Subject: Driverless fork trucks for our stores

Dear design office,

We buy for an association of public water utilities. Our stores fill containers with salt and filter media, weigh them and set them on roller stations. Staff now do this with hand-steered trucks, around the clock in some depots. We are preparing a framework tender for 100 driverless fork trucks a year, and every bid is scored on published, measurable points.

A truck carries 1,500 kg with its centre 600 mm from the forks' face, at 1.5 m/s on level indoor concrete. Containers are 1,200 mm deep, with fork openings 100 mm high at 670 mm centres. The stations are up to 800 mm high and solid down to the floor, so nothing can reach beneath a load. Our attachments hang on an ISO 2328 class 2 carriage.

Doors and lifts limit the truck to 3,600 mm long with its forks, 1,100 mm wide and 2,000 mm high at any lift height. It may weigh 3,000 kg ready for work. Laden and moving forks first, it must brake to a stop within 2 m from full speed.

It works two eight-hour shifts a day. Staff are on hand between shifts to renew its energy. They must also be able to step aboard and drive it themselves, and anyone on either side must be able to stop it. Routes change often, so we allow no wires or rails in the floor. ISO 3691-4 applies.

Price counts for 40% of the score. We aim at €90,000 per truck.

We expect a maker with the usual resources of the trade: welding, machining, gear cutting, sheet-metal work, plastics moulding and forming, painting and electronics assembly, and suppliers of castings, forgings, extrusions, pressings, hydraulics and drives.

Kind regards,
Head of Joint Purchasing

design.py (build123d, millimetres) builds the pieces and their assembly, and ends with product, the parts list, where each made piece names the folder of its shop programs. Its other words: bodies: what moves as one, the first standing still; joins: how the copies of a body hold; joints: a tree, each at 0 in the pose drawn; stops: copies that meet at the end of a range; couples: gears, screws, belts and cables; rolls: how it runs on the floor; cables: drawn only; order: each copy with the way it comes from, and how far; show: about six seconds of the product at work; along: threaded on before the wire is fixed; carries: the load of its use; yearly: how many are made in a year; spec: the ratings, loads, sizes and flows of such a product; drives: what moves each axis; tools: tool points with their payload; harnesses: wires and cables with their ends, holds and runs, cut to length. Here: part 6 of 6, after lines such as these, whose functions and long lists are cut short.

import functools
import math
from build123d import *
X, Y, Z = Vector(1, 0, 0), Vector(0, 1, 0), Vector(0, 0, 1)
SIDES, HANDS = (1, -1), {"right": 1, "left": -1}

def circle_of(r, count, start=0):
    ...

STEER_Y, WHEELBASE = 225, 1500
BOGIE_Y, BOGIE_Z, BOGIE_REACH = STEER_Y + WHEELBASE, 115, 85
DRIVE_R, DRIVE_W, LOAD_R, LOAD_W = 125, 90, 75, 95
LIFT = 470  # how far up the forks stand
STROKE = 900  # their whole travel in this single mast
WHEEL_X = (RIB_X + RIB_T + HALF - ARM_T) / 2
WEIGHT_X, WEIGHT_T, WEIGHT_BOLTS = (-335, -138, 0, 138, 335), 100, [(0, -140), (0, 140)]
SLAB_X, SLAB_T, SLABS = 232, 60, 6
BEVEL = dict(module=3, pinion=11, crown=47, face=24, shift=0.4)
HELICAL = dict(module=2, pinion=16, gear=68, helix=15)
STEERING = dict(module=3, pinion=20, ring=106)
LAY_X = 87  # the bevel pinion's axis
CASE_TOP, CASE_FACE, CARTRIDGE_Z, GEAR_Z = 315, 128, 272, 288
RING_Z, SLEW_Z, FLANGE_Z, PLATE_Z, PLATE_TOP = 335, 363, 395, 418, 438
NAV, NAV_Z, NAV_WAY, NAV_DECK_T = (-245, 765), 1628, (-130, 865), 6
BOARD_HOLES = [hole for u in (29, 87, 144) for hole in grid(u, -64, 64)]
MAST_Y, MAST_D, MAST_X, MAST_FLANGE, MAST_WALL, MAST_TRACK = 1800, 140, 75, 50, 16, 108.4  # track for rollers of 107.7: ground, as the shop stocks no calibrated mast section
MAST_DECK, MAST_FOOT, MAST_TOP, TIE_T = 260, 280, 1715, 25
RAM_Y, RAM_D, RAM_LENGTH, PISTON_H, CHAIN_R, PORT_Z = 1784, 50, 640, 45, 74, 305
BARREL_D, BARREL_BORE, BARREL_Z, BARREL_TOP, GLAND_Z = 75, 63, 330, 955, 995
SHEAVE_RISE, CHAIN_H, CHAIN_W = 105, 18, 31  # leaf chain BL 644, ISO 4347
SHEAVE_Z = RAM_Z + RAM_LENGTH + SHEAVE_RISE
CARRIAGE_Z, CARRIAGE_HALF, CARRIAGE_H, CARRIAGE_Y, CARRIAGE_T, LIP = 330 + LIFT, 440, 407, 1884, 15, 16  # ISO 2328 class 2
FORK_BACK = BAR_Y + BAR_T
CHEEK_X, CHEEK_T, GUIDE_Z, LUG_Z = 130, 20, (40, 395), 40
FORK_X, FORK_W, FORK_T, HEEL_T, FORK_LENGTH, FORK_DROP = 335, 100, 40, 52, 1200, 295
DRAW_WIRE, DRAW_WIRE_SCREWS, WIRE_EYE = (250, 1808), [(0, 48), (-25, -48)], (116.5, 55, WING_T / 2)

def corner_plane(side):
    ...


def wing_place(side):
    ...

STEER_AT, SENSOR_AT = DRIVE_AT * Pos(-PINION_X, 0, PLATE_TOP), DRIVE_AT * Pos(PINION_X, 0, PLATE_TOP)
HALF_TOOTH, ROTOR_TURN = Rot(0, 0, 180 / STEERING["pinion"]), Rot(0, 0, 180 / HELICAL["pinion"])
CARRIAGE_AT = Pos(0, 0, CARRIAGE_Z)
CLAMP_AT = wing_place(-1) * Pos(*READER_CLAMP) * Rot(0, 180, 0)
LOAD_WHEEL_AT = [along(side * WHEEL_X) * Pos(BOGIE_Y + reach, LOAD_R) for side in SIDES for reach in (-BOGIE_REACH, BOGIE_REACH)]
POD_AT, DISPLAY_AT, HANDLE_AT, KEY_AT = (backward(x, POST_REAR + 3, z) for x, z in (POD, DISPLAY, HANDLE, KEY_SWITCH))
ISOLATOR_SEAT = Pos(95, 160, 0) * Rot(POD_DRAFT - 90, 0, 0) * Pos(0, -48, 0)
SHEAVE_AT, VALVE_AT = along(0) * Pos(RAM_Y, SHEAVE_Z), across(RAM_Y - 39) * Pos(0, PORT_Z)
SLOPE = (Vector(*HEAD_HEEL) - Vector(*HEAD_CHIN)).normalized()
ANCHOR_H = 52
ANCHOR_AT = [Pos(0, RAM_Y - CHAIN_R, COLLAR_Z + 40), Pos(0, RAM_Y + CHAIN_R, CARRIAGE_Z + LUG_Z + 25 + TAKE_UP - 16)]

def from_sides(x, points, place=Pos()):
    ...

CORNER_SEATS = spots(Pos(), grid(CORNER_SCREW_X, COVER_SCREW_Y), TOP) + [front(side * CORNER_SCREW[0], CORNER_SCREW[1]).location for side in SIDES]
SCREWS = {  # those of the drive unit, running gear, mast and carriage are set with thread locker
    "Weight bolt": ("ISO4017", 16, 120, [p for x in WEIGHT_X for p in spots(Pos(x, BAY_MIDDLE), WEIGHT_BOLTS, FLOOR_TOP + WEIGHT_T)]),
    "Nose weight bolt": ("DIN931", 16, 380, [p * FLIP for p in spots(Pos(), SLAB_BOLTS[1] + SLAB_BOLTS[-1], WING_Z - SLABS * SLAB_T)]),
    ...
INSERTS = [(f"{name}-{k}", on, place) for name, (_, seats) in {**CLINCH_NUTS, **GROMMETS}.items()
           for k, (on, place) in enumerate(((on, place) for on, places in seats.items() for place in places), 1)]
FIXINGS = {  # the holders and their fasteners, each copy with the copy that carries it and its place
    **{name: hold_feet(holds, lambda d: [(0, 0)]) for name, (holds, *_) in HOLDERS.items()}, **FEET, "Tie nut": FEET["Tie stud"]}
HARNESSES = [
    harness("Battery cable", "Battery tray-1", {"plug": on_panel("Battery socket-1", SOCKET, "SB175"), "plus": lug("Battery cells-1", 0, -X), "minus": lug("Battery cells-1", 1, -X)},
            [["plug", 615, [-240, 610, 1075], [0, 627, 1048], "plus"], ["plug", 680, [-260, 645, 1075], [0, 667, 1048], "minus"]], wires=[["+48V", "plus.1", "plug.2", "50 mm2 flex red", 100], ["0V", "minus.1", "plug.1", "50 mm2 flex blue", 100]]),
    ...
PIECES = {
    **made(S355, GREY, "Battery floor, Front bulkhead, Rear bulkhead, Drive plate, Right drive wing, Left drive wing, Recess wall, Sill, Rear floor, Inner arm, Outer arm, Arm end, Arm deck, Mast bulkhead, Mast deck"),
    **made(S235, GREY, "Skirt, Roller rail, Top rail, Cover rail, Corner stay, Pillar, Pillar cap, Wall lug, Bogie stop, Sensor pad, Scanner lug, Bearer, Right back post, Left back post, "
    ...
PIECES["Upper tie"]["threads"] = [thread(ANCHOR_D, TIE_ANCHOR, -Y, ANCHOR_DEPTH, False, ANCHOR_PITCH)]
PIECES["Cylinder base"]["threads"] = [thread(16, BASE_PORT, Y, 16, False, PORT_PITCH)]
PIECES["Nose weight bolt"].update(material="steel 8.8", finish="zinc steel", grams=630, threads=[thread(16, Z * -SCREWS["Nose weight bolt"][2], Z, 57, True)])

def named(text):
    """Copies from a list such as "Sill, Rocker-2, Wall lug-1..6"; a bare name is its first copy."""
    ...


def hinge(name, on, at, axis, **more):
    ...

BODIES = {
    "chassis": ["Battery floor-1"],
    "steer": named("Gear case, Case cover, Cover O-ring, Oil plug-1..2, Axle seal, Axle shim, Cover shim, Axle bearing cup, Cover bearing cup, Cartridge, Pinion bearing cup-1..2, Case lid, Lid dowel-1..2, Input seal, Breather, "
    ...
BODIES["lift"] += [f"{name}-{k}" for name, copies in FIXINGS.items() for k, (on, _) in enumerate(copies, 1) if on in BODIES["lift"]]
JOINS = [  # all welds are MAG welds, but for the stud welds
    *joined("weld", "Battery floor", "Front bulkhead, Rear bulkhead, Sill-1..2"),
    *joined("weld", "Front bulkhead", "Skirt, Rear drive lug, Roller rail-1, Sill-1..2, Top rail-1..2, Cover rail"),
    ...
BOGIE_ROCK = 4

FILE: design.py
JOINTS = [  # buttons, key and handle wheel move within their bought units and have no joints
    hinge("steer", "chassis", (0, STEER_Y, SLEW_Z + 17.5), Z, range=[-90, 90]),
    hinge("drive", "steer", (0, STEER_Y, DRIVE_R), X),
    hinge("lay shaft", "steer", (LAY_X, STEER_Y, CARTRIDGE_Z), Z),
    hinge("traction rotor", "steer", (0, STEER_Y, RING_Z), Z),  # its bearings are in the stator, on the steering axis; its angle counts from the gear case
    hinge("steering pinion", "chassis", STEER_AT.position, Z),
    hinge("sensor pinion", "chassis", SENSOR_AT.position, Z),
    {"name": "lift", "type": "slide", "on": "chassis", "moves": "lift", "at": [0, MAST_Y, CARRIAGE_Z], "axis": [0, 0, 1], "range": [-LIFT, STROKE - LIFT]},
    {"name": "ram", "type": "slide", "on": "chassis", "moves": "ram", "at": [0, RAM_Y, BARREL_TOP], "axis": [0, 0, 1], "range": [-LIFT / 2, (STROKE - LIFT) / 2]},
    hinge("sheave", "ram", SHEAVE_AT.position, X),  # the chain turns the sheave and the mast the guide rollers; they have no couples
    hinge("navigation head", "chassis", (*NAV, NAV_Z + 105), Z),
    *[hinge(f"guide roller {k}", "lift", place.position, X) for k, place in enumerate(from_sides(CHEEK_X - 20, [(MAST_Y, z) for z in GUIDE_Z], CARRIAGE_AT), 1)],
    *[hinge(f"bogie {k}", "chassis", (side * WHEEL_X, BOGIE_Y, BOGIE_Z), X, range=[-BOGIE_ROCK, BOGIE_ROCK], holds_by="load") for k, side in enumerate(SIDES, 1)],  # the floor sets their angle
    *[hinge(f"load wheel {k}", f"bogie {(k + 1) // 2}", place.position, X) for k, place in enumerate(LOAD_WHEEL_AT, 1)],
]


# ======================================================================== order of assembly

def put(text, way=None, travel=200, **more):
    return [{"put": named(text), **({"from": list(way), "travel": travel} if way else {}), **more}]


def each(text, way, travel=200):
    return [step for copy in named(text) for step in put(copy, way, travel)]


def both(text, travel=200, way=X):
    """The first copy from one side and the second from the other."""
    return [step for name in text.split(", ") for k, side in enumerate(SIDES, 1) for step in put(f"{name}-{k}", way * side, travel)]


def driven(name, places, travel, *onward):
    """Screws or nuts that go in along their axes, those of one direction in a step."""
    ways = [tuple(round(v, 5) + 0 for v in Plane(place).z_dir) for place in places]
    return [{"put": [f"{name}-{k}" for k, w in enumerate(ways, 1) if w == way], "path": [list(move) for move in (Vector(way) * travel, *onward)]} for way in dict.fromkeys(ways)]


def screw(text, travel=None, *onward):
    return [step for name in text.split(", ") for step in driven(name, SCREWS[name][3], travel or SCREWS[name][2] + 1, *onward)]


def group(name, *steps):
    return [{"group": name, "steps": sum(steps, [])}]


def fixings(names, copies):
    return [{"put": [f"{name}-{k}"], "from": list(Plane(place).z_dir), "travel": 50 if "Hose" in name else 15} for name in names for k, (on, place) in enumerate(FIXINGS[name], 1) if on in copies]


def weld_studs(*copies):
    return fixings(["Tie stud"], copies)


def mounts(*copies):
    return fixings([name for name in FIXINGS if name != "Tie stud"], copies)


def inserts(*copies):
    return [step for copy, on, place in INSERTS if on in copies for step in put(copy, Plane(place).z_dir, 30)]


def bogie(k, out):
    """Two wheels on their axles, pressed between two rockers."""
    wheels = [group(f"wheel {n}", put(f"Load hub-{n}, Load tyre-{n}"), put(f"Load axle-{n}", X),
                    *[put(f"Wheel bearing inner-{b}, Wheel bearing outer-{b}", X * side, 60) + put(f"Wheel spacer-{b}", X * side, 30) for b, side in ((2 * n - 1, 1), (2 * n, -1))]) for n in (2 * k - 1, 2 * k)]
    return sum(wheels, []) + group(f"bogie {k}", put(f"Rocker-{2 * k - 1}"), put(f"Pivot bush-{2 * k - 1}", -out, 30), each(f"@wheel {2 * k - 1}, @wheel {2 * k}, Rocker-{2 * k}, Pivot bush-{2 * k}", out, 60))


def station(k):
    return put(", ".join(f"{name}-{k}" for name in ("Station box", "Stop button", "Start button", "Reset button", "Pause button", "Station lamp")), X * SIDES[(k - 1) % 2], 80)


PINION_LEAD = math.pi * HELICAL["module"] * HELICAL["pinion"] / math.sin(math.radians(HELICAL["helix"]))
FROM_ABOVE = [[0, 0, 830], [0, -50, 0], [0, 0, 600]]  # past the back rail
ORDER = sum([
    # the chassis is welded and coated
    put("Battery floor"), put("Front bulkhead", -Y), put("Rear bulkhead", Y), put("Roller rail-1..2", Z, 1100), both("Sill, Top rail"), put("Retainer pocket-1..2", Z),
    each("Right drive wing, Left drive wing, Rear drive lug, Cover rail, Skirt", -Y, 450), put("Recess wall", -Z, 400), put("Front drive lug-1..2", Z, 120),
    put("Corner stay-1..2", -Y, 300), both("Strip nut", 15, -X),
    put("Rear floor", Y), each("Inner arm-1..2, Mast bulkhead, Mast deck", Z, 1200), put("Scanner lug-1..2", Y),
    both("Outer arm"), put("Arm end-1..2", Y), each("Arm deck-1..2, Sensor pad-1..2, Step guard-1..2, Right back post, Left back post, Bogie stop-1..2, Back rail, Nut plate-1..2, Post cap-1..2", Z, 300), put("Backrest", Z, 1000), put("Bearer-1..2", Z, 300),
    both("Pillar"), put("Pillar cap-1..2", Z), put("Wall lug-1..6", Y), put("Clip pad", Y, 30), weld_studs("Inner arm-1", "Inner arm-2", "Backrest-1"),
    mounts("Front bulkhead-1", "Rear bulkhead-1", "Battery floor-1", "Rear floor-1", "Backrest-1", "Clip pad-1", "Inner arm-1", "Inner arm-2"),
    put("Drive plate", -Z, 450), put("Drive plate pin-1..2", Z, 50), screw("Drive plate bolt"),
    put(f"Counterweight-1..{len(WEIGHT_X)}", path=[[0, 0, 170], [900, 0, 0]]), screw("Weight bolt", 200),
    each(f"Right nose weight-1..{SLABS}, Left nose weight-1..{SLABS}", -Z, 450), screw("Nose weight bolt, Arm screw, Backrest screw"),
    mounts("Left nose weight-3"),
    inserts("Front bulkhead-1", "Rear bulkhead-1", "Mast bulkhead-1", "Right back post-1", "Left back post-1", "Pillar cap-1", "Pillar cap-2"),
    # running gear
    bogie(1, X), bogie(2, -X), each("@bogie 1, @bogie 2", -Z), both("Bogie pin", 180, -X), put("Keeper-1..2", Y, 20), screw("Keeper screw"),
    put("Rear scanner, Scanner optics-2", Y), screw("Rear scanner screw"), put("Flank sensor-1..2, Height encoder", Z), screw("Flank sensor screw, Height encoder screw"),
    put("Horn, Earthing strap", -Y, 60), screw("Horn bolt", 70), screw("Strap bolt", 70, Z * -120),
    # The taper bearings' cups are pressed into their seats first; here each goes in with its cone
    group("case cover", put("Case cover"), put("Cover O-ring", -X, 20), put("Oil plug", X, 20), put("Cover shim", -X, 30)),
    group("lay shaft", put("Cartridge"), put("Pinion bearing cone-1, Pinion bearing cup-1", -Z, 40), each("Pinion shim, Bevel pinion", -Z), put("Bearing spacer", Z),
          put("Pinion bearing cone-2, Pinion bearing cup-2", Z, 60)),
    group("case lid", put("Case lid"), put("Input seal, Breather", Z, 20)),
    group("drive unit", put("Gear case"), put("Oil plug-2", -Y, 20), put("Axle shim", X), put("Axle bearing cone, Axle bearing cup", X), each("Axle seal, Wheel shaft", -X),
          each("Axle spacer, Crown wheel, Crown washer", X), put("Cover bearing cone, Cover bearing cup", X, 40), put("Axle washer", X, 20), screw("Axle bolt"), put("@case cover", X, 40), screw("Case cover screw"),
          put("@lay shaft", Z), screw("Cartridge screw"), each("Helical gear, Gear washer", Z, 60), screw("Gear screw"),
          put("Lid dowel-1..2", Z, 30), put("@case lid", Z, 40), screw("Case lid screw"), put("Drive rim, Drive tyre", -X, 220), screw("Wheel bolt"),
          put("Ring gear", Z, 40), put("Slewing inner ring, Slewing outer ring", Z, 40), screw("Inner ring screw"), put("Drive flange", Z, 40), screw("Outer ring screw")),
    put("@drive unit", -Z, 450), screw("Drive unit bolt"),
    group("steering", put("Steering motor, Steering output"), each("Steering pinion, Steering washer", -Z, 40), screw("Steering pinion screw")),
    group("steering sensor", put("Steering sensor, Sensor shaft"), put("Sensor key", Plane(HALF_TOOTH).x_dir, 30), each("Sensor pinion, Sensor washer", -Z, 40), screw("Sensor pinion screw")),
    put("@steering", Z, 150), screw("Steering motor screw", 300), put("@steering sensor", Z, 150), screw("Steering sensor screw", 100),
    group("motor", put("Traction stator, Traction rotor"), put("Brake key", Plane(ROTOR_TURN).x_dir, 100), each("Motor pinion, Motor pinion washer", -Z, 40),
          screw("Motor pinion screw"), put("Brake body, Brake disc", Z, 100), screw("Brake screw"), put("Encoder body, Encoder disc", Z, 50), screw("Encoder screw")),
    put("@motor", path=[[0, 0, 24], [0, 0, 170]], lead=PINION_LEAD, at=[0, STEER_Y, GEAR_Z]), screw("Motor screw"),
    # power and control
    group("panel", put("Controller panel"), put("Inverter-1..2, Steering controller, Converter, Battery socket, Main fuse, Contactor, Fuse box", -Y, 60), screw("Unit screw"),
          put("Copper link-1..3", -Y, 30), put("Link nut-1..6", -Y, 20), mounts("Controller panel-1")),
    put("@panel", path=[[0, -45, 0], [0, 0, 30], [0, -400, 0]]), screw("Panel screw"),
    group("power pack", put("Valve block"), put("Pump motor", Z, 30), screw("Pump motor screw"), put("Gear pump", -Z, 30), screw("Pump screw"), put("Oil tank", -Z, 300), screw("Tank screw"),
          put("Drain plug", -Z, 20), put("Oil filter", -Y, 45), put("Filler cap", Z, 260)),
    put("@power pack", path=[[0, 0, 325], [0, -30, 0], [0, 0, 720]]), screw("Power pack screw", 400),
    put("Terminal nut-3..18", -Y, 20), put("Terminal nut-19..21", Z, 20), put("Terminal nut-22..24", path=[[0, 20, 0], [0, 0, 195], [0, -400, 0]]),
    put(f"Standoff-1..{len(BOARD_HOLES)}", Y, 20), put("Interface board, Safety controller, Computer", Y, 40), screw("Board screw, Computer screw", 80),
    group("front scanner", put("Scanner hanger"), inserts("Scanner hanger-1"), put("Front scanner, Front optics, Front optics cap", -Z), screw("Front scanner screw")),
    group("guard", put("Scanner guard"), put("Guard roof", Z, 30), put("@front scanner", Y), screw("Hanger screw, Guard side screw")),
    put("Service cover", path=[[0, -15, 0], [0, 0, 400]]), screw("Service cover screw"),
    # mast
    group("crosshead", put("Crosshead"), put("Crosshead cheek-1..2", Z, 30)),
    group("piston", put("Piston"), each("Piston seal, Seal washer", -Z, 30), screw("Seal washer screw"), each("Piston stud, Piston rod", Z, 40), put("Stop tube", Z, RAM_LENGTH + 10)),
    group("gland", put("Gland"), put("Guide bush", -Z, 60), put("Wiper", Z, 20)),
    # the barrel is honed through once collar and head are welded on, and then shut by its base
    group("cylinder", put("Cylinder barrel"), each("Cylinder collar, Cylinder head", Z), put("Cylinder base", -Z, 30), each("@piston, @gland", Z, 500), screw("Gland screw"), put("@crosshead", Z, 30), screw("Crosshead bolt")),
    group("sheave", put("Sheave"), put("Sheave bush", X, 50)),
    group("ram", put("@cylinder"), put("@sheave", Z), put("Sheave pin", X, 80), both("Circlip", 10), screw("Pin set screw", 30)),
    group("load sensor", put("Sensor bracket"), put("Load sensor", -X, 30), screw("Sensor side screw")),
    group("carriage", put("Carriage plate"), put("Lower fork bar, Upper fork bar", Y, 30), weld_studs("Carriage plate-1"), put("Chain lug, Carriage cheek-1..2", -Y, 30), both("Carriage wing"), put("Loop arm", -Y, 30),
          *[put(parts.format(k), X * -SIDES[(k - 1) // 2], 30) for parts in ("Guide stub-{0}", "Guide shim-{0}", "Guide race-{0}, Guide roller-{0}") for k in range(1, 5)],
          each("Anchor lock nut-2, Chain adjuster", Z, 100), each("Anchor nut, Anchor lock nut-3", -Z, 50), screw("Carriage screw"),
          each("Sensor fender, @load sensor", Y, 60), screw("Load sensor screw"), put("Reflector", Plane(wing_place(1)).z_dir, 20),
          put("Reader clamp", Plane(CLAMP_AT).z_dir, 30), screw("Clamp screw"), each("Reader rod, Reader nut", Z, 50), put("Code reader", Z, 50), screw("Rod set screw"), put("Wire eye", -Z, 20), mounts("Loop arm-1", "Carriage plate-1")),
    group("mast", put("Mast foot"), put("Mast channel-1..2", Z, 30), put("Lower tie, Upper tie", -Y, 30), put("Buffer-1..2", Z, 30), each("Anchor lock nut-1, Chain anchor-1", Z, 50),
          put("@carriage", Z, 1000), put("@ram", Z, 1450), screw("Collar screw"), put("Burst valve, Burst valve nut", -Y, 80)),
    group("mast cap", put("Mast cap"), put("Buffer-3..4", -Z, 30)),
    put("Shield", Y, 30), screw("Shield screw"), put("@mast", Y, 400), screw("Mast bolt, Mast foot bolt"), put("@mast cap", Z, 60), screw("Mast cap screw"),
    # portal, head and console
    put("Platform", path=FROM_ABOVE), screw("Platform screw"), put("Switch mat", path=FROM_ABOVE), put("Step tread-1..2", Z, 100),
    group("portal", put("Portal rail"), both("Portal post", 30), put("Portal cap-1..2", Z, 30), put("Portal panel, Portal pad-1..4, Head boss-1..4", -Y, 60), put("Wall lug-7..10", Y, 30), put("Data plate-1..2", -Y, 60)),
    put("@portal", Z, 400), screw("Portal bolt", 130),
    group("head", put("Head shell"), both("Head end", 30), put("Boom cheek-1..2", -Y, 80), put("Boom top", Z, 30), put("Boom root", Vector(0, SLOPE.Y, -SLOPE.X), 30),
          weld_studs("Head end-1", "Head end-2", "Boom top-1"), put("Head rib-1..2, Navigation deck", Z), inserts("Head shell-1", "Head end-1", "Head end-2"),
          put("Radio", Z), screw("Radio screw", 50), screw("Head wall screw"), both("Indicator base, Indicator, Aerial bracket", 30),
          screw("Indicator screw, Aerial bracket screw"), put("Aerial-1..2", Z, 30), put("Aerial nut-1..2", -Z, 12),
          put("Curtain scanner, Scanner optics-1", -Z), screw("Curtain scanner screw"), mounts("Head end-1", "Head end-2", "Boom top-1")),
    put("@head", -Y, 60), put("Head washer-1..4", -Y, 20), screw("Head screw"),
    put("Levelling stud-1..3", Z, 30), each("Navigation nut-1..6, Levelling plate, Navigation nut-7..9", Z, 40), put("Navigation base, Navigation head", Z, 30), screw("Navigation screw"),
    group("head lid", put("Head lid"), inserts("Head lid-1"), put("Beacon base, Beacon lens", Z, 30), screw("Beacon screw")),
    group("pod", put("Control pod"), put("Driver stop button", Plane(POD_AT * ISOLATOR_SEAT).z_dir, 60), put("Driver stop nut", -Plane(POD_AT * ISOLATOR_SEAT).z_dir, 50)),
    group("console wall", put("Console wall"), inserts("Console wall-1"), put("@pod", Y, 30), put("Display, Display screen", Y, 30), screw("Pod screw"),
          put("Key switch", Y, 50), put("Key switch nut", -Y, 50)),
    group("console", put("Console cover"), inserts("Console cover-1"), put("Handle base, Handle wheel", Y, 30), put("Console shelf", Y, 30), screw("Handle screw")),
    put("@console", Y), screw("Console screw", 140, Z * 550), put("@console wall", Y), screw("Console wall screw"),
    both("Station plate", 30), *[station(k) for k in range(1, 5)], screw("Front station screw, Rear station screw"),
    put("@head lid", Z, 240), screw("Head lid screw"),
    # battery, forks and covers
    put("Battery roller-1..5", path=[[0, 0, 80], [900, 0, 0]]), put("Socket gasket", Y, 30), put("Battery tray, Battery cells", X, 900), put("Terminal nut-1..2", Z, 150), put("Pole boot-1..2", Z, 150),
    *[group(f"retainer {k}", put(f"Retainer-{k}"), put(f"Thrust pad-{2 * k - 1}..{2 * k}", X * -side, 20)) + put(f"@retainer {k}", path=[[0, 0, 35], [side * 60, 0, 0]]) for k, side in enumerate(SIDES, 1)],
    screw("Retainer screw"), put("Battery lid", Z, 80),
    put("@guard", -Y), screw("Guard screw"), both("Side strip", 30), screw("Strip bolt"),
    both("Fork"), *[put(f"Latch body-{k}, Latch spring-{k}, Fork pin-{k}", Z, 70) for k in (1, 2)], screw("Fork stop screw"),
    *[put(name, corner_plane(side).z_dir, 100) for name, side in (("Right corner", 1), ("Left corner", -1))], driven("Cover sleeve", CORNER_SEATS, 10), screw("Corner screw"),
    group("hood", put("Hood"), put("Hood hook-1..2", Y, 30), put("Lamp pod", Z - Y, 120), put("Hood lamp", -Y, 80), screw("Lamp screw")),
    put("@hood", path=[[0, 0, 40], [0, -450, 0]]), put("Cover sleeve-5..6", Z, 10), screw("Hood screw"),
], [])


product = {
    "name": "Automated counterbalanced fork stacker",
    "yearly": 100,
    "pieces": PIECES,
    "bodies": BODIES,
    "joins": JOINS,
    "joints": JOINTS,
    "stops": [
        {"joint": "lift", "at": -LIFT, "between": ["Guide roller-1", "Buffer-1"]},
        {"joint": "lift", "at": STROKE - LIFT, "between": ["Guide roller-2", "Buffer-3"]},
        *[{"joint": f"bogie {k}", "at": side * BOGIE_ROCK, "between": [f"Rocker-{2 * k - 1}", f"Bogie stop-{k}"]} for k in (1, 2) for side in SIDES],
    ],
    "couples": [
        {"follows": "lay shaft", "drive": "drive", "ratio": -BEVEL["crown"] / BEVEL["pinion"], "between": ["Bevel pinion-1", "Crown wheel-1"]},
        {"follows": "traction rotor", "drive": "lay shaft", "ratio": -HELICAL["gear"] / HELICAL["pinion"], "between": ["Motor pinion-1", "Helical gear-1"]},
        {"follows": "steering pinion", "drive": "steer", "ratio": -STEERING["ring"] / STEERING["pinion"], "between": ["Steering pinion-1", "Ring gear-1"]},
        {"follows": "sensor pinion", "drive": "steer", "ratio": -STEERING["ring"] / STEERING["pinion"], "between": ["Sensor pinion-1", "Ring gear-1"]},
        {"follows": "ram", "drive": "lift", "ratio": 0.5, "cable": True},  # it is the ram that drives
    ],
    "drives": [
        {"joint": "drive", "by": ["Traction stator-1", "Traction rotor-1"], "rated": 235, "peak": 600, "speed": 688, "brake": True, "with": "steer"},  # 3 kW at 2080 rpm: 13.8 N m x 18.2 x 0.94; 1.5 m/s
        {"joint": "steer", "by": ["Steering motor-1", "Steering output-1"], "rated": 325, "peak": 475, "speed": 75, "brake": True},  # 65 N m x 5.3 x 0.95
        # 120 and 140 bar move the ram, and the chain the lift, at half the force. The brake is the power pack's check valve
        {"joint": "lift", "by": ["Cylinder barrel-1", "Piston-1"], "rated": 18700, "peak": 21800, "speed": 160, "brake": True},
        {"joint": "navigation head", "by": ["Navigation base-1", "Navigation head-1"], "rated": 0.05, "peak": 0.1, "speed": 2880},
    ],
    "tools": [{"on": "Fork-1", "at": [0, FORK_BACK + HEEL_T + 600, CARRIAGE_Z - FORK_DROP + FORK_T], "payload_kg": 1500}],  # both forks carry it
    "rolls": {"along": [0, 1, 0], "wheels": [["drive", "Drive tyre-1"], *[[f"load wheel {k}", f"Load tyre-{k}"] for k in range(1, 5)]], "driven_by": "drive"},
    # 48 V: battery, SB175 plug, 160 A fuse, contactor, then fuses of 100 A to the traction inverter (72 A), 100 A to the pump inverter (84 A for the 6 s of a lift)
    #   and 15 A to the steering controller (12 A). Each has three leads to its motor.
    # Key line, 48 V: 3 A fuse ahead of the contactor, key switch, then the converter's on input and the three controllers, which charge their capacitors from it before the contactor closes.
    # 24 V, 9.5 A: from the 300 W converter, which lies between a 10 A fuse ahead of the contactor and the battery socket's minus stud, through the drive loom to the interface board, and from there to all else.
    # Held 24 V, 3.4 A: through two force-guided relays on the board, in series, to the contactor's coil, the brake and the lowering valve. The inverters only switch the minus of brake and valve.
    # Drive loom: these three, the controllers, the encoder (both channels to the safety controller, one also to the traction inverter), horn, hood lamp, front scanner,
    #   and the steering sensor: one channel on the CAN bus, the other on its own pair to the safety controller, which stops the truck if the two differ or don't follow the steering motor.
    # Mast loom: rear scanner, mat, height encoder, code reader with the load sensor. Flank looms: flank sensors and rear stations.
    # Portal looms: front stations, indicators, beacon, radio, navigation and curtain scanners. Console looms: handle, display, driver's stop, safety controller, computer.
    # Stations: start, reset and pause have cores of their own to inputs of the board, start and reset also to the safety controller; two drivers on the board light the lamps and the start buttons.
    # The five stop buttons lie in series in two channels. At a stop the safety controller drops both relays and both torque-off lines of each drive, which also close the steering motor's brake; it starts again only if
    #   the break contacts of both relays and the contactor's mirror contact have closed. It selects each scanner's fields by speed, steering angle and docking, over that scanner's data pair.
    "cables": [
        {"d": CHAIN_H, "finish": "blackened steel", "through": [  # the leaf chain, which breaks at 98 kN and carries 17; it is a round cord here
            ["chassis", list((ANCHOR_AT[0] * Pos(0, 0, ANCHOR_H)).position), [0, 0, 1]],
            *[["ram", [0, RAM_Y - u, SHEAVE_Z + v], [0, v / CHAIN_R, u / CHAIN_R]] for u, v in circle_of(CHAIN_R, 8)[:5]],
            ["lift", list((ANCHOR_AT[1] * Pos(0, 0, ANCHOR_H)).position), [0, 0, -1]]]},
        {"d": 1, "finish": "steel", "through": [["chassis", [*DRAW_WIRE, MAST_DECK + 74], [0, 0, 1]], ["lift", [*DRAW_WIRE, CARRIAGE_Z + WIRE_EYE[1] - 14], [0, 0, 1]]]},  # the height encoder's wire
    ],
    "harnesses": HARNESSES,
    "order": ORDER,
    "show": [
        {"move": {"lift": -LIFT, "navigation head": 720}, "seconds": 1.5},
        {"move": {"drive": -360, "navigation head": 1440}, "seconds": 1.2},
        {"move": {"lift": STROKE - LIFT, "navigation head": 2520}, "seconds": 2},
        {"move": {"drive": 0, "lift": 0, "navigation head": 3240}, "seconds": 1.3},
        {"move": {"steer": 90, "navigation head": 3600}, "seconds": 1.2},
    ],
    "carries": [{"on": ["Fork-1", "Fork-2"], "newtons": 14700}],
    "spec": {"size": [None, 3265, 1805], "grams": 2700000, "volts": 48, "run_hours": 16},
}
